**Folding tray tables: a set of four with a carrying stand**

**Who and why**
- For households that eat in armchairs or on the sofa, and for guests.
- The tables come out for a meal, then go back into a stand that can stay in view.
- Sold fully assembled, as a middle-priced piece of furniture.

**In use**
- Each top holds a dinner plate, cutlery and a glass: at least 450 x 330 mm.
- Open height 550 to 670 mm, top level within 1 degree.
- Carries 10 kg anywhere on the top, edges and corners included, without tipping.
- One adult opens or folds a table with less than 30 N and no tools.
- The table stays open when it is lifted and moved.
- Each table weighs at most 5 kg.

**In store**
- A folded table is at most 60 mm thick.
- The full set fits in 600 mm long x 450 mm deep x 820 mm high.
- One person carries the full set with one hand; at most 25 kg.
- The stand stays upright with tables on it in any number and place, and with 10 kg pressed down on any stored table.

**Environment**
- Heated rooms, dry in winter and damp in summer. Nothing may seize, split or work loose over the seasons.
- Spills are wiped off with a damp cloth.

**Making**
- 600 sets a year, so 2,400 tables.
- Made by a small woodworking shop that builds furniture.
- No money for moulds or dies. Assembly is by hand, with simple jigs.

**Design reasoning**

**What the brief comes down to**

The hard cases are 10 kg (98 N) on a corner of a light table, a 60 mm folded thickness, and wood that moves with the seasons. I allow 1.5% movement across the grain. The carried set sets the handle load, 220 N.

**1. Two tables on each side of the handle**

Four tables in one row beside a handle would be 4 x 52 = 208 mm deep, with their middle over 100 mm from the hand, so the set would hang crooked. I hang two on each side, tops upright and facing out. Each top's lower edge sits in notches in two arms, and the legs hang between the arms, about 13 to 14 mm off the floor.

**2. Crossed legs that lock under load**

Four separately hinged legs would each need a latch, 9,600 a year. Crossed legs need none. The outer legs pivot on cleats under the top. The inner legs carry a dowel that slides 273 mm along the underside until it meets a stop block. A load tries to spread the legs and presses the dowel harder on the block, with about 0.6 of the weight above: 0.6 x 140 N = 84 N. Four screws take that in shear.

A guide rod passes over the dowel with 1.35 mm of play, so the inner frame cannot swing away when the table is lifted.

**3. Legs in one plane**

Stacked leg frames, with legs of the same section set the same way, would make a folded table 17 + 35 + 35 = 87 mm thick. Side by side, all four legs lie within one 35 mm depth, and the table is 52 mm thick. The cleats, blocks and rod stay inside that depth too. Nylon spacers 2 mm thick keep the legs and cleats apart.

**4. A leg angle that stops tipping**

The legs stand at about 61.5 degrees, with feet 317 mm apart under a 368 mm top. At 70 degrees and the same height and upper leg length, the feet would be about 195 mm apart, and even with them centred under the top, some 46 N on a long edge would tip the table.

As built, with a 41 N table:
- free long edge: 41 x 147 / 36 = about 167 N
- hinge-side corner, the worst place: 41 x 205 / 65 = about 129 N

If one foot took all 140 N, the leg at its crossing hole would see 140 x 160 / 3,200 mm³ = 7 MPa, which is low for oak, with a bending strength of about 90 MPa. For strength I rate the top at 136 N, above the brief's 98 N; the same sum then gives 9 MPa.

**5. Solid oak, free to move**

Veneered board would stay flatter, but the 5 mm rounded edge would cut through the veneer. The top is 521 x 368 x 17 mm, glued up from oak boards with the grain lengthwise. Each cleat crosses the grain, so only its middle screw fits closely; the outer two have 5 mm holes under washers. The rod also crosses the grain, and has an 8 mm hole at one end.

**6. Pivots that keep their friction**

Friction holds the legs open when a table is lifted. A plain bolt would slacken as the wood dries: the 30 mm of oak in each joint changes by about 0.45 mm. Each pivot is an 8 mm sleeve nut and an M6 bolt with two disc springs, rim to rim. They are set 0.5 mm from flat and 0.5 mm from free, so they follow the wood, though oak assembled damp could dry until they are 0.05 mm from free, with little friction left. I estimate 0.6 N m per pivot, still to be tested.

**7. A stand fitted round the folded legs**

The uprights are 102 mm wide. The inner tops lie against their edges, and the 35 mm legs on each side leave 32 mm for the 19 mm rails. The hand slot starts 689.5 mm above the floor, just over the stored rods and blocks. The feet reach 203 mm from the middle; the outermost top rests at 130 mm, so neither its weight nor a press on it can tip the stand.

Where the rails meet the uprights, and the uprights the feet, the screws sit in end grain. Rough handling can loosen screws alone, and the set could then drop, so each of these joints also has two glued 8 mm beech pins. Carrying puts 110 N on each end of the handle rail. If its two pins took all of that, they would see 110 / 100 mm² = 1.1 MPa, which is low for beech, which shears at over 10 MPa.

Tilted by more than about 6 degrees, as on stairs, the stand alone would let a table swing outward. So two hook-and-loop straps hang on each upright, one for each side, and are closed across the tops before carrying. They overlap by about 115 mm over two tables and 230 mm over an inner one alone. At 30 degrees two tables push out with at most 2 x 41 x 0.5 x 184 / 262 = 29 N, so each strap pulls with about 14 N, which is little for an overlap of 115 x 25 mm.

**Making**

- **Top:** glue up boards, sand, rout the outline and edges, bore pilots. Screw tips stop about 4 mm short of the face.
- **Legs, cleats, stretcher:** one moulded 35 x 16 mm oak bar serves all, so one cutter setting does. Legs get routed ends; holes are bored in jigs.
- **Blocks and dowel:** moulded stock, cut to length; the blocks are drilled in a jig.
- **Guide rod:** 8 mm steel wire, ends flattened and drilled, zinc plated.
- **Uprights, feet, arms, rails:** routed from planed boards with the grain along the length. Inside corners keep a cutter radius. Pin holes are bored in jigs.
- **Finish:** stain and varnish before assembly, glue faces left bare.
- **Bought:** sleeve nuts, bolts, disc springs, washers, nylon spacers, screws, beech pins, hook-and-loop straps.

**Assembly**

1. Glue the dowel and the pinned stretcher between the inner legs; clamp square.
2. Bolt a cleat to each outer leg, then bolt the outer legs to the inner frame at the crossings.
3. Lay the top face down and screw on the cleats, both blocks, then the rod over the dowel.
4. Tighten each pivot until its springs are flat, then turn the bolt back half a turn.
5. Pin, glue and screw a foot to each upright, then screw on an arm and two straps; join the uprights with both rails, pinned, glued and screwed.
6. Hang the inner tables, then the outer ones.

**Check against the brief**

- Top at least 450 x 330: met, 521 x 368 mm.
- Height 550 to 670: met, 609 mm.
- Level within 1 degree: met as drawn; the pivot and dowel heights differ by about 0.1 mm over 274 mm. Each table is checked at assembly.
- 10 kg anywhere: met for tipping, 129 N against 98 N at the worst corner.
- Under 30 N to open or fold: to be tested.
- Stays open when lifted: to be tested; it rests on the pivot friction.
- Table at most 5 kg: met, 4.2 to 4.4 kg (5.6 litres of oak at 0.70 to 0.75 kg, plus 0.24 kg of hardware).
- Folded at most 60 mm: met, 52 mm.
- Stored size: met, 531 x 406 x 737 mm.
- Set at most 25 kg, carried in one hand: weight met, about 21 to 22 kg, held by one 150 mm slot; carrying to be tested with the straps closed, at 1.1 MPa in the handle's pins and 14 N in each strap.
- Stand upright with any tables on it, and with 10 kg on one: met by the foot length.
- Seasons: not shown. From mid-range the rod shifts 310 x 0.75% = 2.3 mm in 2.5 mm of play; from damp, 4.7 mm. The oak must be assembled at mid-range moisture and the rod's wide hole become a longer slot; then to be tested.
- Spills: varnished all over; to be tested.
- Middle price: not costed.
- Small shop, no moulds or dies: met for the wood, which is cut, routed and bored in jigs; the rod's ends must be pressed between plain flat plates and drilled, so that they need no die.

**Weak spots, still open**

- An empty open table tips at a level push of about 10 N at the top (41 x 147 / 609). A wider base needs longer legs; the buyer has yet to be asked whether 10 N is enough.
- If the stand is tilted by more than about 6 degrees with its straps open, a table can swing outward, though it stays in its notches. Carrying can tilt it that far, on stairs for one, so the straps only help if they are closed first. The stand needs a catch that holds the tables unaided.
- The screws of the rails and uprights sit in end grain, so the glued pins have to keep these joints tight. If the handle's joints gave way the set would drop, so before release the handle must be tested under load.
- The outer legs have no cross-piece; the inner frame alone resists sideways sway. If a loaded table sways too far in a test, that frame needs a second stretcher.
- 22 kg is a heavy lift for one hand. If the carrying test goes badly, the four tops, which weigh over 9 kg together, must be made of a lighter wood.

design.py (build123d, millimetres) builds the pieces and their assembly, and ends with product, the parts list, where each made piece names the folder of its shop programs. Its other words: bodies: what moves as one, the first standing still; joins: how the copies of a body hold; joints: a tree, each at 0 in the pose drawn; flexible: thin and springy; stops: copies that meet at the end of a range; loops: pins that close a linkage; order: each copy with the way it comes from, and how far; show: about six seconds of the product at work; carries: the load of its use; yearly: how many are made in a year; spec: the ratings, loads, sizes and flows of such a product.

FILE: design.py
"""Four folding oak tray tables, stored in their carrying stand."""
from collections import namedtuple
from math import asin, cos, degrees, radians, sin, tan

from build123d import *


# Top. Places "down" a table count from its hinge edge.
# Its blank is a panel of oak boards, glued edge to edge and sanded level; the glue lines are left out
TOP_L, TOP_W, TOP_T, TOP_CORNER, TOP_ROUND = 521, 368, 17, 12, 5
TOP_PILOT_DEEP = 13.3

# Legs. They, the cleats and the stretcher are cut from one moulded bar. A leg's ends are eased on the inner face only
LEG_W, LEG_T, LEG_ROUND, LEG_TOE = 35, 16, 3, 8
LEG_SPAN = 428  # over the outer legs
LEG_L = 647  # pivot to foot
PIVOT_DOWN, CROSS = 35, 288  # hinge edge to pivot, pivot to crossing
OPEN_ANGLE = 61.5  # outer legs to the floor
HEAD_EASE = 1  # an outer leg's head is centred this far below its pivot, and swings clear of the top
LEAD = 0.5  # the dowel lies this far below the pivots: less than ROD_PLAY, so the shut legs swing out without the dowel touching the rod
DOWEL_D, DOWEL_BORE, SOCKET_DEEP, GLUE_ROOM = 15.9, 16, 12, 1
STRETCHER_DROP = 46  # below the crossing
PIN_D, PIN_L, PIN_PITCH, PIN_IN_LEG = 8, 30, 19, 10  # two beech pins in each end of the stretcher

# Cleats, blocks and guide rod
CLEAT_DOWN = 14
CLEAT_L = 292  # ends short of the crossing's bolt
CLEAT_PITCH, CLEAT_SEAT, CLEAT_SLIP = 80, 11.5, 1  # screw spacing, wood under the washer, more play in the outer holes
BLOCK_L = 120
BLOCK_W, BLOCK_ROUND, BLOCK_HOLES = 16, 3, (-35, 35)
STOP_W, STOP_PLAY, STOP_HOLES = 22, 1, (-150, -50, 50, 150)  # play to each inner leg
ANCHOR_GAP = 2  # between the folded dowel and the near block, which closes in as the top dries
ROD_PLAY = 1.3  # over the dowel
ROD_D, ROD_FLAT, ROD_END, ROD_SLIP = 8, 18, 9, 4  # wire, flat's length, screw to end, more play in the near hole

# Stand. An outline is given by the corners (x, y, radius) of its right half.
BOARD_T, STAND_ROUND = 19, 4
UPRIGHT_W, RAIL_L = 102, 482
FOOT_L, FOOT_H, FOOT_T, FOOT_TOE_H, FOOT_RELIEF = 406, 84, 30, 64, 30
FOOT_PITCH = 56
ARM_L, ARM_H, ARM_Z, ARM_ROUND = 336, 62, 342, 3
NOTCH_W, NOTCH_DEEP, NOTCH_ROUND, NOTCH_MOUTH = 22, 14, 6, 4
ARM_PITCH = (64, 26)
HANDLE_Z, HANDLE_H, HANDLE_RISE = 676, 66, 28
GRIP_L, GRIP_H, GRIP_UP = 150, 29, 28
LOWER_Z, LOWER_H, LOWER_RISE = 206, 84, 28
RAIL_PITCH = 48
PIN_IN_STAND = 10  # two pins join each rail and each foot to an upright; the rest of a pin is in end grain
STRAP_L, STRAP_W, STRAP_T, STRAP_EYE = 430, 25, 1.5, 12  # eye: from a strap's end to its screw
STRAP_X, STRAP_Z = 25, 590
LEAN = 3  # the outer tables lean on the inner ones
UPRIGHT_CORNERS = [(UPRIGHT_W / 2, FOOT_H, 0), (UPRIGHT_W / 2, 697, 6), (32, 712, 40), (0, 755, 29)]
FOOT_CORNERS = [(116, FOOT_RELIEF, 20), (134, 0, 0), (FOOT_L / 2, 0, 0), (FOOT_L / 2, FOOT_TOE_H, 46), (124, FOOT_TOE_H, 60), (88, FOOT_H, 12)]
HANDLE_CORNERS = [(RAIL_L / 2, -HANDLE_H / 2, 0), (RAIL_L / 2, HANDLE_H / 2, 0), (176, HANDLE_H / 2, 90), (123, HANDLE_H / 2 + HANDLE_RISE, 10)]
LOWER_CORNERS = [(125, LOWER_RISE - LOWER_H / 2, 100), (200, -LOWER_H / 2, 60), (RAIL_L / 2, -LOWER_H / 2, 0), (RAIL_L / 2, LOWER_H / 2, 0)]

# Fasteners: clear, pilot and bore are the holes; recess is how deep a countersunk head lies.
Screw = namedtuple("Screw", "d length clear pilot bore recess")
RAIL_SCREW = Screw(4, 50, 4.5, 3, 10, 3)
ARM_SCREW = Screw(4, 30, 4.5, 2.8, 10, 3)
FOOT_SCREW = Screw(5, 90, 5.5, 3.5, 10, 0)
BLOCK_SCREW = Screw(3.5, 40, 4, 2.5, 7, 0)
PAN_SCREW = Screw(3.5, 25, 4, 2.5, 10, 0)  # for cleats and rod
STRAP_SCREW = Screw(3.5, 16, 4, 2.5, 10, 0)  # pan head too
Ring = namedtuple("Ring", "bore d t")
CLEAT_WASHER, ROD_WASHER = Ring(4.3, 9, 0.8), Ring(4.3, 12, 1)

# A pivot: the wood turns on the sleeve of a sleeve nut. A self-locking bolt sets two disc springs, rim to rim,
# half a turn back from flat, so that they follow the oak as it swells and dries, and can be set again.
SLEEVE_D, SLEEVE_L, SLEEVE_HEAD, SLEEVE_THREAD, SLEEVE_SOCKET, SLEEVE_HOLE, SLEEVE_BORE = 8, 30, 17, 27, 4, 8.2, 17.5
BOLT_D, BOLT_L, BOLT_HEAD, BOLT_SOCKET, HEAD_T, KEY = 6, 20, 14.5, 2.6, 2, 4
SPACER, PIVOT_WASHER, DISC, DISC_H = Ring(8.4, 24, 2), Ring(6.4, 18, 1.6), Ring(6.2, 15, 0.5), 0.75  # a disc as set; it is 1 high when free

# The linkage, open: the top stands 609 high, on feet 36 inside its front edge and 14 inside its hinge edge
AXIS_H = LEG_W / 2
INNER_CROSS = CROSS - LEAD
OUTER_SLOPE = radians(OPEN_ANGLE)
INNER_SLOPE = asin(CROSS * sin(OUTER_SLOPE) / INNER_CROSS)
SPREAD = 180 - degrees(OUTER_SLOPE + INNER_SLOPE)
DOWEL_OPEN = PIVOT_DOWN + CROSS * cos(OUTER_SLOPE) + INNER_CROSS * cos(INNER_SLOPE)
PIVOT_H = (LEG_L - LEG_TOE) * sin(OUTER_SLOPE) + (AXIS_H - LEG_TOE) * cos(OUTER_SLOPE) + LEG_TOE
INNER_L = round(LEG_L * INNER_CROSS / CROSS)  # for a level top

# Places on the underside
SIDES = (-1, 1)
OUTER_X = LEG_SPAN / 2 - LEG_T
INNER_X = OUTER_X - SPACER.t - LEG_T
CLEAT_X = LEG_SPAN / 2 + SPACER.t + LEG_T / 2
CLEAT_MID = CLEAT_DOWN + CLEAT_L / 2
CLEAT_HOLES = [(k * CLEAT_PITCH, PAN_SCREW.clear + abs(k) * CLEAT_SLIP) for k in (-1, 0, 1)]
DOWEL_DOWN, CROSS_DOWN = PIVOT_DOWN + LEAD, PIVOT_DOWN + CROSS
DOWEL_L = 2 * (INNER_X + SOCKET_DEEP - GLUE_ROOM)
PIN_HOLES = [s * PIN_PITCH / 2 for s in SIDES]
LEG_PINS = [(INNER_CROSS + STRETCHER_DROP + y, 0) for y in PIN_HOLES]
BLOCK_H, STOP_L = AXIS_H + DOWEL_BORE / 2 + ROD_PLAY, 2 * (INNER_X - STOP_PLAY)
ANCHOR_DOWN = DOWEL_DOWN - (DOWEL_BORE + BLOCK_W) / 2 - ANCHOR_GAP
STOP_DOWN = DOWEL_OPEN + (DOWEL_D + STOP_W) / 2
ROD_SPAN = STOP_DOWN - ANCHOR_DOWN
ROD_FLAT_T, ROD_FLAT_W = 0.4 * ROD_D, 1.96 * ROD_D
ROD_HOLES = [(-ROD_SPAN / 2, PAN_SCREW.clear + ROD_SLIP), (ROD_SPAN / 2, PAN_SCREW.clear)]
ROD_PILOT_DEEP = PAN_SCREW.length - ROD_FLAT_T + 1
CLEAT_PILOTS = [(s * CLEAT_X, CLEAT_MID + y) for s in SIDES for y, _ in CLEAT_HOLES]
BLOCK_PILOTS = [(x, ANCHOR_DOWN) for x in BLOCK_HOLES] + [(x, STOP_DOWN) for x in STOP_HOLES]
GRIP = 2 * LEG_T + SPACER.t - HEAD_T  # from under a sleeve nut's sunk head to the washer

# Places in the stand
ARM_HOLES = [(s * ARM_PITCH[0] / 2, (t * ARM_PITCH[1] - ARM_H) / 2) for s in SIDES for t in SIDES]
ARM_PILOTS = [(x, ARM_Z + y) for x, y in ARM_HOLES]
RAIL_HOLES = [(0, z + s * RAIL_PITCH / 2) for z in (HANDLE_Z, LOWER_Z) for s in SIDES]
RAIL_PILOTS = [(s * RAIL_L / 2, t * RAIL_PITCH / 2) for s in SIDES for t in SIDES]
FOOT_HOLES = [s * FOOT_PITCH / 2 for s in SIDES]
RAIL_PINS = [(0, z + y) for z in (HANDLE_Z, LOWER_Z) for y in PIN_HOLES]
STRAP_HOLES = [(s * STRAP_X, STRAP_Z) for s in SIDES]
INNER_Y = (UPRIGHT_W + TOP_T) / 2  # the middle of each top's lower edge
OUTER_Y = INNER_Y + TOP_T / 2 + (LEG_W + TOP_T / 2) * cos(radians(LEAN)) + (TOP_W - CLEAT_DOWN) * sin(radians(LEAN))
NOTCH = [(NOTCH_W / 2, 0, NOTCH_MOUTH), (NOTCH_W / 2, -NOTCH_DEEP, NOTCH_ROUND), (-NOTCH_W / 2, -NOTCH_DEEP, NOTCH_ROUND), (-NOTCH_W / 2, 0, NOTCH_MOUTH)]
ARM_CORNERS = [(ARM_L / 2, -ARM_H, 20), (ARM_L / 2, 0, 12), *[(at + x, y, r) for at in (OUTER_Y, INNER_Y) for x, y, r in NOTCH]]

UP, DOWN = (Align.CENTER, Align.CENTER, Align.MIN), (Align.CENTER, Align.CENTER, Align.MAX)


def pilot_depth(screw, through):
    return screw.length + screw.recess - through + 1


def symmetric(half):
    """An outline from the corners of its right half."""
    corners = half + [(-x, y, r) for x, y, r in reversed(half) if x]
    with BuildSketch() as outline:
        Polygon(*[(x, y) for x, y, _ in corners], align=None)
        for x, y, r in corners:
            if r:
                fillet(outline.vertices().sort_by_distance((x, y))[0], r)
    return outline.sketch


def rims(part):
    """The edges round both broad faces."""
    levels = part.edges().group_by(Axis.Z)
    return levels[0] + levels[-1]


def pointed(d, depth):
    """A blind hole with a drill's point."""
    with BuildPart() as hole:
        Cylinder(d / 2, depth, align=DOWN)
        with Locations((0, 0, -depth)):
            Cone(0, d / 2, 0.3 * d, align=DOWN)
    return hole.part


def screw_hole(screw, through):
    """Counterbore, countersink and clearance hole for a wood screw."""
    apex = -screw.recess - screw.d
    clear, bore = screw.clear / 2, screw.bore / 2
    with BuildPart() as hole:
        with BuildSketch(Plane.XZ):
            Polygon((0, 1), (0, -through), (clear, -through), (clear, apex + clear), (bore, apex + bore), (bore, 1), align=None)
        revolve(axis=Axis.Z)
    return hole.part


def top_outline():
    return symmetric([(TOP_L / 2, 0, TOP_CORNER), (TOP_L / 2, TOP_W, TOP_CORNER)])


def make_top():
    """Underside up."""
    with BuildPart() as top:
        extrude(top_outline(), TOP_T)
        fillet(rims(top), TOP_ROUND)
        with Locations([(x, y, TOP_T) for x, y in CLEAT_PILOTS + BLOCK_PILOTS]):
            add(pointed(PAN_SCREW.pilot, TOP_PILOT_DEEP), mode=Mode.SUBTRACT)
    return top.part


def bar(width, height, radius, length):
    """Moulded stock, lying along x on z = 0."""
    with BuildPart() as stock:
        with BuildSketch(Plane.YZ):
            with Locations((0, height / 2)):
                RectangleRounded(width, height, radius)
        extrude(amount=length / 2, both=True)
    return stock.part


def leg_outline(head, foot):
    with BuildSketch() as outline:
        with BuildLine():
            FilletPolyline((head, -AXIS_H), (foot, -AXIS_H), (foot, AXIS_H), (head, AXIS_H), radius=LEG_TOE)
            ThreePointArc((head, AXIS_H), (head - AXIS_H, 0), (head, -AXIS_H))
        make_face()
    return outline.sketch


def leg_blank(head, foot):
    """Inner face up. There the round edge runs on round both ends; it leads an inner leg's head in beside the stop block."""
    with BuildPart() as blank:
        extrude(leg_outline(head, foot), LEG_T)
        fillet(blank.edges().group_by(Axis.Z)[-1], LEG_ROUND)
        with BuildSketch(Plane.YZ):
            RectangleRounded(LEG_W, 2 * LEG_T, LEG_ROUND, align=(Align.CENTER, Align.MIN))
        extrude(amount=foot + 1, both=True, mode=Mode.INTERSECT)
    return blank.part


def make_outer_leg():
    """Origin at the pivot. The sleeve nut's head is sunk, to pass the inner leg."""
    with BuildPart() as leg:
        add(leg_blank(HEAD_EASE, LEG_L))
        with Locations((0, 0, LEG_T)):
            CounterBoreHole(SLEEVE_HOLE / 2, SLEEVE_BORE / 2, HEAD_T)
        with Locations((CROSS, 0, LEG_T)):
            Hole(SLEEVE_HOLE / 2)
    return leg.part


def make_inner_leg():
    """Origin at the dowel. The round head bears on the top; the sleeve nut's head is sunk, to pass the stop block."""
    with BuildPart() as leg:
        add(leg_blank(0, INNER_L))
        with Locations((0, 0, LEG_T)):
            Hole(DOWEL_BORE / 2, SOCKET_DEEP)
        with Locations((INNER_CROSS, 0, LEG_T)):
            CounterBoreHole(SLEEVE_HOLE / 2, SLEEVE_BORE / 2, HEAD_T)
        with Locations([(x, y, LEG_T) for x, y in LEG_PINS]):
            Hole(PIN_D / 2, PIN_IN_LEG + GLUE_ROOM)
    return leg.part


def make_dowel():
    with BuildPart() as dowel:
        with BuildSketch(Plane.YZ):
            Circle(DOWEL_D / 2)
        extrude(amount=DOWEL_L / 2, both=True)
    return dowel.part


def make_stretcher():
    """Its ends butt on the inner legs, and so set the frame's width and keep it square."""
    with BuildPart() as stretcher:
        add(bar(LEG_W, LEG_T, LEG_ROUND, 2 * INNER_X))
        with Locations([Plane((s * INNER_X, y, LEG_T / 2), z_dir=(s, 0, 0)) for s in SIDES for y in PIN_HOLES]):
            add(pointed(PIN_D, PIN_L - PIN_IN_LEG + GLUE_ROOM), mode=Mode.SUBTRACT)
    return stretcher.part


def make_cleat():
    """Screwed fast in the middle, and through wide holes further out so that the top can swell."""
    with BuildPart() as cleat:
        add(bar(LEG_T, LEG_W, LEG_ROUND, CLEAT_L))
        for x, d in CLEAT_HOLES:
            with Locations((x, 0, LEG_W)):
                CounterBoreHole(d / 2, PAN_SCREW.bore / 2, LEG_W - CLEAT_SEAT)
        with Locations(Location((PIVOT_DOWN - CLEAT_MID, 0, AXIS_H), (90, 0, 0))):
            Hole(SLEEVE_HOLE / 2)
    return cleat.part


def rod_block(width, length, holes):
    with BuildPart() as block:
        add(bar(width, BLOCK_H, BLOCK_ROUND, length))
        with Locations((0, 0, BLOCK_H)):
            add(pointed(PAN_SCREW.pilot, ROD_PILOT_DEEP), mode=Mode.SUBTRACT)
        with Locations([(x, 0, BLOCK_H) for x in holes]):
            add(screw_hole(BLOCK_SCREW, BLOCK_H), mode=Mode.SUBTRACT)
    return block.part


def make_block():
    """Carries the near end of the guide rod."""
    return rod_block(BLOCK_W, BLOCK_L, BLOCK_HOLES)


def make_stop_block():
    """Stops the dowel along its whole length, and fits between the inner legs' heads, so that their braced frame holds the open top sideways."""
    return rod_block(STOP_W, STOP_L, STOP_HOLES)


def make_guide_rod():
    """Wire with flattened ends. The near hole is wide, so that the top can swell."""
    neck = ROD_SPAN / 2 + ROD_END - ROD_FLAT
    with BuildPart() as rod:
        with BuildSketch(Plane.YZ):
            with Locations((0, ROD_D / 2)):
                Circle(ROD_D / 2)
        extrude(amount=neck - 1.2 * ROD_D)
        with BuildSketch(Plane.YZ.offset(neck)):
            with Locations((0, ROD_FLAT_T / 2)):
                Rectangle(ROD_FLAT_W, ROD_FLAT_T)
        extrude(amount=ROD_FLAT)
        loft(rod.faces().filter_by(Axis.X).sort_by(Axis.X)[1:3], ruled=True)
        mirror(about=Plane.YZ)
        for x, d in ROD_HOLES:
            with Locations((x, 0, ROD_FLAT_T)):
                Hole(d / 2)
    return rod.part


def make_upright():
    """y is the height above the floor; outer face up."""
    with BuildPart() as upright:
        extrude(symmetric(UPRIGHT_CORNERS), BOARD_T)
        fillet([e for e in rims(upright) if round(e.center().Y) > FOOT_H], STAND_ROUND)
        with Locations([(x, y, BOARD_T) for x, y in RAIL_HOLES]):
            add(screw_hole(RAIL_SCREW, BOARD_T), mode=Mode.SUBTRACT)
        with Locations([Location(at, (180, 0, 0)) for at in ARM_PILOTS]):
            add(pointed(ARM_SCREW.pilot, pilot_depth(ARM_SCREW, BOARD_T)), mode=Mode.SUBTRACT)
        with Locations([Location((x, FOOT_H, BOARD_T / 2), (90, 0, 0)) for x in FOOT_HOLES]):
            add(pointed(FOOT_SCREW.pilot, pilot_depth(FOOT_SCREW, FOOT_H - FOOT_RELIEF)), mode=Mode.SUBTRACT)
        with Locations([Location(at, (180, 0, 0)) for at in RAIL_PINS]):
            add(pointed(PIN_D, PIN_IN_STAND + GLUE_ROOM), mode=Mode.SUBTRACT)
        with Locations([Location((x, FOOT_H, BOARD_T / 2), (90, 0, 0)) for x in PIN_HOLES]):
            add(pointed(PIN_D, PIN_L - PIN_IN_STAND + GLUE_ROOM), mode=Mode.SUBTRACT)
        with Locations([(x, y, BOARD_T) for x, y in STRAP_HOLES]):
            add(pointed(STRAP_SCREW.pilot, pilot_depth(STRAP_SCREW, STRAP_T + ROD_WASHER.t)), mode=Mode.SUBTRACT)
    return upright.part


def make_foot():
    with BuildPart() as foot:
        extrude(symmetric(FOOT_CORNERS), FOOT_T)
        fillet(rims(foot), STAND_ROUND)
        with Locations([Location((x, FOOT_RELIEF, FOOT_T / 2), (90, 0, 0)) for x in FOOT_HOLES]):
            add(screw_hole(FOOT_SCREW, FOOT_H - FOOT_RELIEF), mode=Mode.SUBTRACT)
        with Locations([Location((x, FOOT_H, FOOT_T / 2), (-90, 0, 0)) for x in PIN_HOLES]):
            add(pointed(PIN_D, PIN_IN_STAND + GLUE_ROOM), mode=Mode.SUBTRACT)
    return foot.part


def make_arm():
    """A notch for each top; inner face up."""
    with BuildPart() as arm:
        extrude(symmetric(ARM_CORNERS), BOARD_T)
        fillet(rims(arm), ARM_ROUND)
        with Locations([(x, y, BOARD_T) for x, y in ARM_HOLES]):
            add(screw_hole(ARM_SCREW, BOARD_T), mode=Mode.SUBTRACT)
    return arm.part


def handle_outline():
    with BuildSketch() as outline:
        add(symmetric(HANDLE_CORNERS))
        with Locations((0, GRIP_UP)):
            SlotOverall(GRIP_L, GRIP_H, mode=Mode.SUBTRACT)
    return outline.sketch


def make_rail(outline):
    """Origin midway between the screws. The ends stay square."""
    with BuildPart() as rail:
        extrude(outline, BOARD_T)
        fillet([e for e in rims(rail) if round(abs(e.center().X)) < RAIL_L / 2], STAND_ROUND)
        with Locations([Plane((x, y, BOARD_T / 2), z_dir=(x, 0, 0)) for x, y in RAIL_PILOTS]):
            add(pointed(RAIL_SCREW.pilot, pilot_depth(RAIL_SCREW, BOARD_T)), mode=Mode.SUBTRACT)
        with Locations([Plane((s * RAIL_L / 2, y, BOARD_T / 2), z_dir=(s, 0, 0)) for s in SIDES for y in PIN_HOLES]):
            add(pointed(PIN_D, PIN_L - PIN_IN_STAND + GLUE_ROOM), mode=Mode.SUBTRACT)
    return rail.part


def make_handle_rail():
    return make_rail(handle_outline())


def make_lower_rail():
    return make_rail(symmetric(LOWER_CORNERS))


def make_screw(screw, pan=False):
    """A cross-recessed screw with a countersunk or a pan head."""
    d = screw.d
    head = [(d / 2, 0), (0.94 * d, 0), (0.94 * d, d / 2), (0.64 * d, 0.83 * d), (0, 0.83 * d)] if pan else [(d / 2, -d / 2), (d, 0), (0, 0)]
    with BuildPart() as part:
        with BuildSketch(Plane.XZ):
            Polygon((0, -screw.length), (d / 2, 1.2 * d - screw.length), *head, align=None)
        revolve(axis=Axis.Z)
        with Locations((0, 0, head[-1][1])):
            for turn in (0, 90):
                Box(d, d / 5, d / 3, rotation=(0, 0, turn), align=DOWN, mode=Mode.SUBTRACT)
    return part.part


def make_sleeve_nut():
    with BuildPart() as nut:
        Cylinder(SLEEVE_HEAD / 2, HEAD_T, align=UP)
        fillet(nut.edges().group_by(Axis.Z)[-1], 0.6 * HEAD_T)
        Cylinder(SLEEVE_D / 2, SLEEVE_L, align=DOWN)
        with Locations((0, 0, -SLEEVE_L)):
            Cylinder(BOLT_D / 2, SLEEVE_THREAD, align=UP, mode=Mode.SUBTRACT)
        with BuildSketch(Plane.XY.offset(HEAD_T)):
            RegularPolygon(KEY / 2, 6, major_radius=False)
        extrude(amount=-SLEEVE_SOCKET, mode=Mode.SUBTRACT)
    return nut.part


def make_pivot_bolt():
    with BuildPart() as bolt:
        Cylinder(BOLT_HEAD / 2, HEAD_T, align=UP)
        chamfer(bolt.edges().group_by(Axis.Z)[-1], HEAD_T / 2)
        Cylinder(BOLT_D / 2, BOLT_L, align=DOWN)
        with BuildSketch(Plane.XY.offset(HEAD_T)):
            RegularPolygon(KEY / 2, 6, major_radius=False)
        extrude(amount=-BOLT_SOCKET, mode=Mode.SUBTRACT)
    return bolt.part


def make_washer(ring):
    with BuildPart() as washer:
        Cylinder(ring.d / 2, ring.t, align=UP)
        Hole(ring.bore / 2)
    return washer.part


def make_disc_spring():
    """At its working height, standing on its rim."""
    with BuildPart() as disc:
        with BuildSketch(Plane.XZ):
            Polygon((DISC.d / 2, 0), (DISC.d / 2, DISC.t), (DISC.bore / 2, DISC_H), (DISC.bore / 2, DISC_H - DISC.t), align=None)
        revolve(axis=Axis.Z)
    return disc.part


def make_pin():
    with BuildPart() as pin:
        Cylinder(PIN_D / 2, PIN_L)
        chamfer(pin.edges().filter_by(GeomType.CIRCLE), 1)
    return pin.part


def make_strap():
    """Open, hanging down an upright from its screw, on which it turns to reach across the tops."""
    with BuildPart() as strap:
        with Locations((0, STRAP_EYE - STRAP_L / 2, 0)):
            Box(STRAP_W, STRAP_L, STRAP_T, align=UP)
        Hole(ROD_WASHER.bore / 2)
    return strap.part


def hung(turn, y, lean):
    """A table in its notches: x along it, y down from its hinge edge, z off its underside."""
    rest = ARM_Z - NOTCH_DEEP + (TOP_T / 2 - TOP_ROUND) * sin(radians(lean))
    return Rot(Z=turn) * Pos(0, -y, rest) * Rot(X=-90 - lean) * Pos(0, -TOP_W, TOP_T / 2)


def inward(side, x, down):
    """On the middle line of a table's folded legs, with z toward its centre."""
    return Plane((side * x, down, AXIS_H), x_dir=(0, 1, 0), z_dir=(-side, 0, 0)).location

TABLES = [hung(0, OUTER_Y, LEAN), hung(0, INNER_Y, 0), hung(180, INNER_Y, 0), hung(180, OUTER_Y, LEAN)]
ENDS = [Plane((s * RAIL_L / 2, 0, 0), x_dir=(0, s, 0), z_dir=(s, 0, 0)).location for s in SIDES]
PIVOTS = [t * inward(s, x + HEAD_T, down) for t in TABLES for x, down in ((OUTER_X, PIVOT_DOWN), (INNER_X, CROSS_DOWN)) for s in SIDES]
ARMS = [e * Pos(Y=ARM_Z) * Rot(Y=180) for e in ENDS]

if __name__ == "__main__":
    upright, foot, arm = make_upright(), make_foot(), make_arm()
    top, cleat, block, stop_block, rod = make_top(), make_cleat(), make_block(), make_stop_block(), make_guide_rod()
    outer_leg, inner_leg, dowel, stretcher = make_outer_leg(), make_inner_leg(), make_dowel(), make_stretcher()
    rail_screw, arm_screw, foot_screw, block_screw = map(make_screw, (RAIL_SCREW, ARM_SCREW, FOOT_SCREW, BLOCK_SCREW))
    pan_screw, pin, sleeve_nut, bolt, disc = make_screw(PAN_SCREW, pan=True), make_pin(), make_sleeve_nut(), make_pivot_bolt(), make_disc_spring()
    spacer, pivot_washer, cleat_washer, rod_washer = map(make_washer, (SPACER, PIVOT_WASHER, CLEAT_WASHER, ROD_WASHER))
    strap, strap_screw = make_strap(), make_screw(STRAP_SCREW, pan=True)

    assembly = Compound(children=[
        *[e * upright for e in ENDS],  # Upright
        *[e * Pos(Z=(BOARD_T - FOOT_T) / 2) * foot for e in ENDS],  # Foot
        *[a * arm for a in ARMS],  # Arm
        Location((0, BOARD_T / 2, HANDLE_Z), (90, 0, 0)) * make_handle_rail(),  # Handle rail-1
        Location((0, BOARD_T / 2, LOWER_Z), (90, 0, 0)) * make_lower_rail(),  # Lower rail-1
        *[e * Pos(x, y, BOARD_T - RAIL_SCREW.recess) * rail_screw for e in ENDS for x, y in RAIL_HOLES],  # Rail screw
        *[a * Pos(x, y, BOARD_T - ARM_SCREW.recess) * arm_screw for a in ARMS for x, y in ARM_HOLES],  # Arm screw
        *[e * Location((x, FOOT_RELIEF, BOARD_T / 2), (90, 0, 0)) * foot_screw for e in ENDS for x in FOOT_HOLES],  # Foot screw
        *[e * Pos(x, y, PIN_IN_STAND - PIN_L / 2) * pin for e in ENDS for x, y in RAIL_PINS],  # Rail pin
        *[e * Location((x, FOOT_H + PIN_L / 2 - PIN_IN_STAND, BOARD_T / 2), (90, 0, 0)) * pin for e in ENDS for x in PIN_HOLES],  # Foot pin
        *[e * Pos(x, y, BOARD_T) * strap for e in ENDS for x, y in STRAP_HOLES],  # Strap
        *[e * Pos(x, y, BOARD_T + STRAP_T) * rod_washer for e in ENDS for x, y in STRAP_HOLES],  # Strap washer
        *[e * Pos(x, y, BOARD_T + STRAP_T + ROD_WASHER.t) * strap_screw for e in ENDS for x, y in STRAP_HOLES],  # Strap screw
        *[t * Pos(Z=-TOP_T) * top for t in TABLES],  # Top
        *[t * Pos(s * CLEAT_X, CLEAT_MID) * Rot(Z=90) * cleat for t in TABLES for s in SIDES],  # Cleat
        *[t * Pos(0, ANCHOR_DOWN) * block for t in TABLES],  # Block
        *[t * Pos(0, STOP_DOWN) * stop_block for t in TABLES],  # Stop block
        *[t * Pos(0, ANCHOR_DOWN + ROD_SPAN / 2, BLOCK_H) * Rot(Z=90) * rod for t in TABLES],  # Guide rod
        *[t * inward(s, OUTER_X + LEG_T, PIVOT_DOWN) * outer_leg for t in TABLES for s in SIDES],  # Outer leg
        *[t * inward(s, INNER_X + LEG_T, DOWEL_DOWN) * inner_leg for t in TABLES for s in SIDES],  # Inner leg
        *[t * Pos(0, DOWEL_DOWN, AXIS_H) * dowel for t in TABLES],  # Dowel
        *[t * Pos(0, CROSS_DOWN + STRETCHER_DROP, AXIS_H - LEG_T / 2) * stretcher for t in TABLES],  # Stretcher
        *[t * inward(s, INNER_X + PIN_IN_LEG - PIN_L / 2, DOWEL_DOWN + x) * pin for t in TABLES for s in SIDES for x, _ in LEG_PINS],  # Stretcher pin
        *[p * sleeve_nut for p in PIVOTS],  # Sleeve nut
        *[p * Pos(Z=LEG_T - GRIP) * spacer for p in PIVOTS],  # Pivot spacer
        *[p * Pos(Z=-GRIP - PIVOT_WASHER.t) * pivot_washer for p in PIVOTS],  # Pivot washer
        *[p * Pos(Z=-GRIP - PIVOT_WASHER.t - DISC_H) * Rot(X=turn) * disc for p in PIVOTS for turn in (0, 180)],  # Pivot disc spring
        *[p * Pos(Z=-GRIP - PIVOT_WASHER.t - 2 * DISC_H) * Rot(X=180) * bolt for p in PIVOTS],  # Pivot bolt
        *[t * Pos(x, y, CLEAT_SEAT) * cleat_washer for t in TABLES for x, y in CLEAT_PILOTS],  # Cleat washer
        *[t * Pos(x, y, CLEAT_SEAT + CLEAT_WASHER.t) * pan_screw for t in TABLES for x, y in CLEAT_PILOTS],  # Cleat screw
        *[t * Pos(x, y, BLOCK_H) * block_screw for t in TABLES for x, y in BLOCK_PILOTS],  # Block screw
        *[t * Pos(0, ANCHOR_DOWN, BLOCK_H + ROD_FLAT_T) * rod_washer for t in TABLES],  # Rod washer
        *[t * Pos(0, down, BLOCK_H + ROD_FLAT_T + z) * pan_screw for t in TABLES for down, z in ((ANCHOR_DOWN, ROD_WASHER.t), (STOP_DOWN, 0))],  # Rod screw
    ])

RATING, HAND, CARRIED = 136, 30, 220  # newtons: on a top, to open a table, on the handle
LIFTS, SET_DOWN = (140, 900, 900, 140), 260  # a table's way off the arms: up, and out to where it stands
NUMBERED = list(enumerate(TABLES, 1))
OAK = ["Upright", "Foot", "Arm", "Handle rail", "Lower rail", "Top", "Cleat", "Block", "Stop block", "Outer leg", "Inner leg", "Dowel", "Stretcher"]
SCREWS = {"Rail": RAIL_SCREW, "Arm": ARM_SCREW, "Foot": FOOT_SCREW, "Block": BLOCK_SCREW}
ON_TOP = {"Top": 1, "Cleat": 2, "Cleat washer": 6, "Cleat screw": 6, "Block": 1, "Stop block": 1, "Block screw": 6, "Guide rod": 1, "Rod washer": 1, "Rod screw": 2}
ON_FRAME = {"Inner leg": 2, "Dowel": 1, "Stretcher": 1, "Stretcher pin": 4}
IN_PIVOT = {"Sleeve nut": 1, "Pivot spacer": 1, "Pivot washer": 1, "Pivot disc spring": 2, "Pivot bolt": 1}


def copies(name, n, count):
    """The copies of a piece in the nth table, or in the nth end of the stand."""
    return [f"{name}-{(n - 1) * count + k + 1}" for k in range(count)]


def point(place, *at):
    return list((place * Pos(*at)).position)


def way(place, *to):
    return list((place * Pos(*to)).position - place.position)


def put(names, direction, travel):
    return {"put": names, "from": direction, "travel": travel}


def swing_centre(t):
    """The point about which a stored table swings to stand level on the floor."""
    _, y, z = point(t, 0, PIVOT_DOWN, AXIS_H)
    out, drop, reach = y / abs(y), z - PIVOT_H, 1 / tan(radians(90 - LEAN) / 2)
    return [0, y + out * (SET_DOWN + drop * reach) / 2, z + (SET_DOWN * reach - drop) / 2]


def spread(angle):
    """How far the legs have parted when the top has been raised by this angle."""
    return degrees(asin(CROSS * sin(radians(angle)) / INNER_CROSS)) - angle


def thread(male, d, pitch, tip, end):
    return [{"male": male, "d": d, "pitch": pitch, "from": [0, 0, -tip], "to": [0, 0, -end]}]


def table_bodies(n):
    top, frame = ([c for name, count in counts.items() for c in copies(name, n, count)] for counts in (ON_TOP, ON_FRAME))
    at_cleats, at_crossings = ([c for name, count in IN_PIVOT.items() for c in copies(name, k, 2 * count)] for k in (2 * n - 1, 2 * n))
    left, right = copies("Outer leg", n, 2)
    return {f"top {n}": top + at_cleats, f"left leg {n}": [left], f"right leg {n}": [right], f"inner frame {n}": frame + at_crossings}


def table_joins(n):
    legs = (2 * n - 1, 2 * n)
    pins = [[pin, wood, "glue"] for k in legs for pin in copies("Stretcher pin", k, 2) for wood in (f"Inner leg-{k}", f"Stretcher-{n}")]
    return pins + [[f"{rail}-{n}", f"Inner leg-{k}", "glue"] for rail in ("Dowel", "Stretcher") for k in legs]


def table_joints(n, t):
    axis, lifted = way(t, 1, 0, 0), {f"take {n}.slide": LIFTS[n - 1]}
    return [
        {"name": f"take {n}", "type": "turn-slide", "on": "stand", "moves": f"top {n}", "at": swing_centre(t), "axis": [0, 0, 1], "about": way(t, -1, 0, 0),
         "range": {"slide": [0, LIFTS[n - 1]], "turn": [0, 90]}, "after": lifted, "loose": True},
        # The shut legs swing out until they stand nearly square to the top, and come back to the open angle as they part.
        # Such a table has no latch: the friction of all four pivots keeps the legs as they are set, and a load presses the dowel on its stop.
        *[{"name": f"{side} pivot {n}", "type": "hinge", "on": f"top {n}", "moves": f"{side} leg {n}", "at": point(t, 0, PIVOT_DOWN, AXIS_H), "axis": axis,
           "range": [0, 90], "holds_by": [f"Pivot spacer-{4 * n - k}", f"Outer leg-{2 * n + 2 - k}"]} for side, k in (("left", 3), ("right", 2))],
        {"name": f"open {n}", "type": "hinge", "on": f"left leg {n}", "moves": f"inner frame {n}", "at": point(t, 0, CROSS_DOWN, AXIS_H), "axis": axis,
         "range": [0, SPREAD], "after": {**lifted, f"take {n}.turn": 90}, "holds_by": [f"Pivot spacer-{4 * n - 1}", f"Outer leg-{2 * n - 1}"]},
    ]


def table_loops(n, t):
    """The second crossing, and the dowel's track: the guide rod on one side, the legs' heads against the top on the other."""
    axis = way(t, 1, 0, 0)
    return [
        {"between": [f"inner frame {n}", f"right leg {n}"], "at": point(t, OUTER_X, CROSS_DOWN, AXIS_H), "axis": axis},
        {"between": [f"top {n}", f"inner frame {n}"], "type": "slot", "at": point(t, 0, DOWEL_DOWN, AXIS_H), "axis": axis, "along": way(t, 0, 1, 0)},
    ]


def table_stops(n):
    return [
        {"joint": f"open {n}", "at": 0, "between": [f"Inner leg-{2 * n}", f"Top-{n}"]},
        {"joint": f"open {n}", "at": SPREAD, "between": [f"Dowel-{n}", f"Stop block-{n}"]},
    ]


def pivot_steps(k, piece, outside):
    """The kth sleeve nut goes in from the inside; spacer, piece, washer, springs and bolt go on from the outside."""
    nut, spacer, *rest = (c for name, count in IN_PIVOT.items() for c in copies(name, k, count))
    return [put([nut], [-v for v in outside], 40), *[put([name], outside, 30) for name in (spacer, piece, *rest)]]


def table_steps(n, t):
    off = way(t, 0, 0, 1)
    sides = [(k, way(t, s, 0, 0)) for k, s in enumerate(SIDES, 2 * n - 1)]
    (first, left), (second, right) = sides
    frame = [{"put": [f"Stretcher-{n}"]}, *[put(copies("Stretcher pin", k, 2), outside, 30) for k, outside in sides],
             put([f"Inner leg-{first}"], left, 30), put([f"Dowel-{n}"], right, 30), put([f"Inner leg-{second}"], right, 30)]
    on_top = [name for name in ON_TOP if name not in ("Top", "Cleat")]
    return [
        *[{"group": f"hinged leg {k}", "steps": [{"put": [f"Outer leg-{k}"]}, *pivot_steps(k + 2 * n - 2, f"Cleat-{k}", outside)]} for k, outside in sides],
        {"group": f"legs {n}", "steps": frame + [step for k, outside in sides for step in pivot_steps(k + 2 * n, f"@hinged leg {k}", outside)]},
        {"group": f"table {n}", "steps": [{"put": [f"Top-{n}"]}, put([f"@legs {n}"], off, 60), *[put(copies(name, n, ON_TOP[name]), off, 60) for name in on_top]]},
        put([f"@table {n}"], [0, 0, 1], 770),
    ]


def end_group(n, side):
    return {"group": f"end {n}", "steps": [
        {"put": [f"Upright-{n}"]}, put(copies("Foot pin", n, 2), [0, 0, -1], 30),
        put([f"Foot-{n}"], [0, 0, -1], 30), put(copies("Foot screw", n, 2), [0, 0, -1], 110),
        put([f"Arm-{n}"], [-side, 0, 0], 30), put(copies("Arm screw", n, 4), [-side, 0, 0], 40),
        *[put(copies(name, n, 2), [side, 0, 0], 30) for name in ("Strap", "Strap washer", "Strap screw")],
        put(copies("Rail pin", n, 4), [-side, 0, 0], 30)]}


def end_joins(n):
    """The glued pins at one end of the stand: two to each rail and two to the foot."""
    pins = copies("Rail pin", n, 4) + copies("Foot pin", n, 2)
    others = ["Handle rail-1"] * 2 + ["Lower rail-1"] * 2 + [f"Foot-{n}"] * 2
    return [[pin, wood, "glue"] for pin, other in zip(pins, others) for wood in (f"Upright-{n}", other)]


product = {
    "name": "Four oak folding tray tables in a stand",
    "yearly": 600,
    "pieces": {
        **{name: {"folder": name.lower().replace(" ", "_"), "material": "oak", "finish": "#6e4020 stained oak"} for name in OAK},
        "Guide rod": {"folder": "guide_rod", "material": "structural steel S355", "finish": "zinc steel"},
        **{f"{at} screw": {"bought": f"WOOD {s.d}x{s.length}", "finish": "blackened steel"} for at, s in SCREWS.items()},
        **{f"{at} screw": {"bought": "pan-head wood screw 3.5 x 25, cross recess", "material": "steel", "finish": "blackened steel", "grams": 1.6,
                           "threads": thread(True, PAN_SCREW.d, -1.6, PAN_SCREW.length, 0)} for at in ("Cleat", "Rod")},
        "Cleat washer": {"bought": "ISO7089 M4"},
        **{f"{at} washer": {"bought": "large or penny washer ISO7093 M4, 12 x 1, zinc steel", "material": "mild steel", "finish": "zinc steel", "grams": 0.8} for at in ("Rod", "Strap")},
        "Strap": {"bought": "hook-and-loop strap 25 x 430, hooks on one face and loops on the other, brown nylon, punched near one end", "material": "pa66", "finish": "#3a2a1e nylon", "grams": 7},
        "Strap screw": {"bought": "pan-head wood screw 3.5 x 16, cross recess", "material": "steel", "finish": "blackened steel", "grams": 1.1,
                        "threads": thread(True, STRAP_SCREW.d, -1.6, STRAP_SCREW.length, 0)},
        "Sleeve nut": {"bought": "sleeve nut M6 x 30, flat head 17, hexagon socket 4, steel", "material": "mild steel S235", "finish": "zinc steel", "grams": 10.2,
                       "threads": thread(False, BOLT_D, 1, SLEEVE_L, SLEEVE_L - SLEEVE_THREAD)},
        "Pivot bolt": {"bought": "furniture connector bolt M6 x 20, 4 mm hex socket, zinc steel, with nylon locking patch", "material": "zinc steel", "finish": "zinc steel", "grams": 5.5,
                       "threads": thread(True, BOLT_D, 1, BOLT_L, 2)},
        "Pivot washer": {"bought": "large or penny washer ISO7093 M6, 18 x 1.6, zinc steel", "material": "mild steel", "finish": "zinc steel", "grams": 2.8},
        "Pivot disc spring": {"bought": "disc spring to DIN 2093, 15 x 6.2 x 0.5, free height 1, 289 N", "material": "spring steel", "finish": "bright steel", "grams": 0.6, "flexible": True},
        "Pivot spacer": {"bought": "plastic washer M8, 8.4 x 24 x 2, wide, nylon", "material": "pa66", "finish": "white nylon", "grams": 0.9},
        **{f"{at} pin": {"bought": "wood dowel 8 x 30, beech, fluted", "material": "beech", "finish": "beech", "grams": 1} for at in ("Stretcher", "Rail", "Foot")},
    },
    "bodies": {"stand": ["Upright-1"], **{name: members for n, _ in NUMBERED for name, members in table_bodies(n).items()}},
    "joins": [join for n in (1, 2) for join in end_joins(n)] + [join for n, _ in NUMBERED for join in table_joins(n)],
    "joints": [joint for n, t in NUMBERED for joint in table_joints(n, t)],
    "loops": [loop for n, t in NUMBERED for loop in table_loops(n, t)],
    "stops": [stop for n, _ in NUMBERED for stop in table_stops(n)],
    "order": [
        end_group(1, -1), end_group(2, 1),
        {"put": ["@end 1"]}, put(["Handle rail-1", "Lower rail-1"], [1, 0, 0], 30), put(copies("Rail screw", 1, 4), [-1, 0, 0], 70),
        put(["@end 2"], [1, 0, 0], 40), put(copies("Rail screw", 2, 4), [1, 0, 0], 70),
        *[step for n in (2, 3, 1, 4) for step in table_steps(n, TABLES[n - 1])],
    ],
    "carries": [{"on": ["Top-1"], "newtons": RATING}],
    "spec": {
        "size": [None, FOOT_L, None],
        "grams": 22000,
        "loads": [{"joint": "open 1", "newtons": HAND}, {"on": "Handle rail-1", "newtons": CARRIED, "way": [0, 0, 1]}],
    },
    "show": [
        {"move": {"take 1.slide": LIFTS[0]}, "seconds": 1},
        *[{"move": {"take 1.turn": angle, "open 1": spread(angle)}, "seconds": 0.45, "steady": True} for angle in (30, 55, 75, 84)],
        {"move": {"take 1.turn": 90 - LEAN, "open 1": SPREAD}, "seconds": 2},
        {"move": {"take 1.slide": 0}, "seconds": 1},
    ],
}
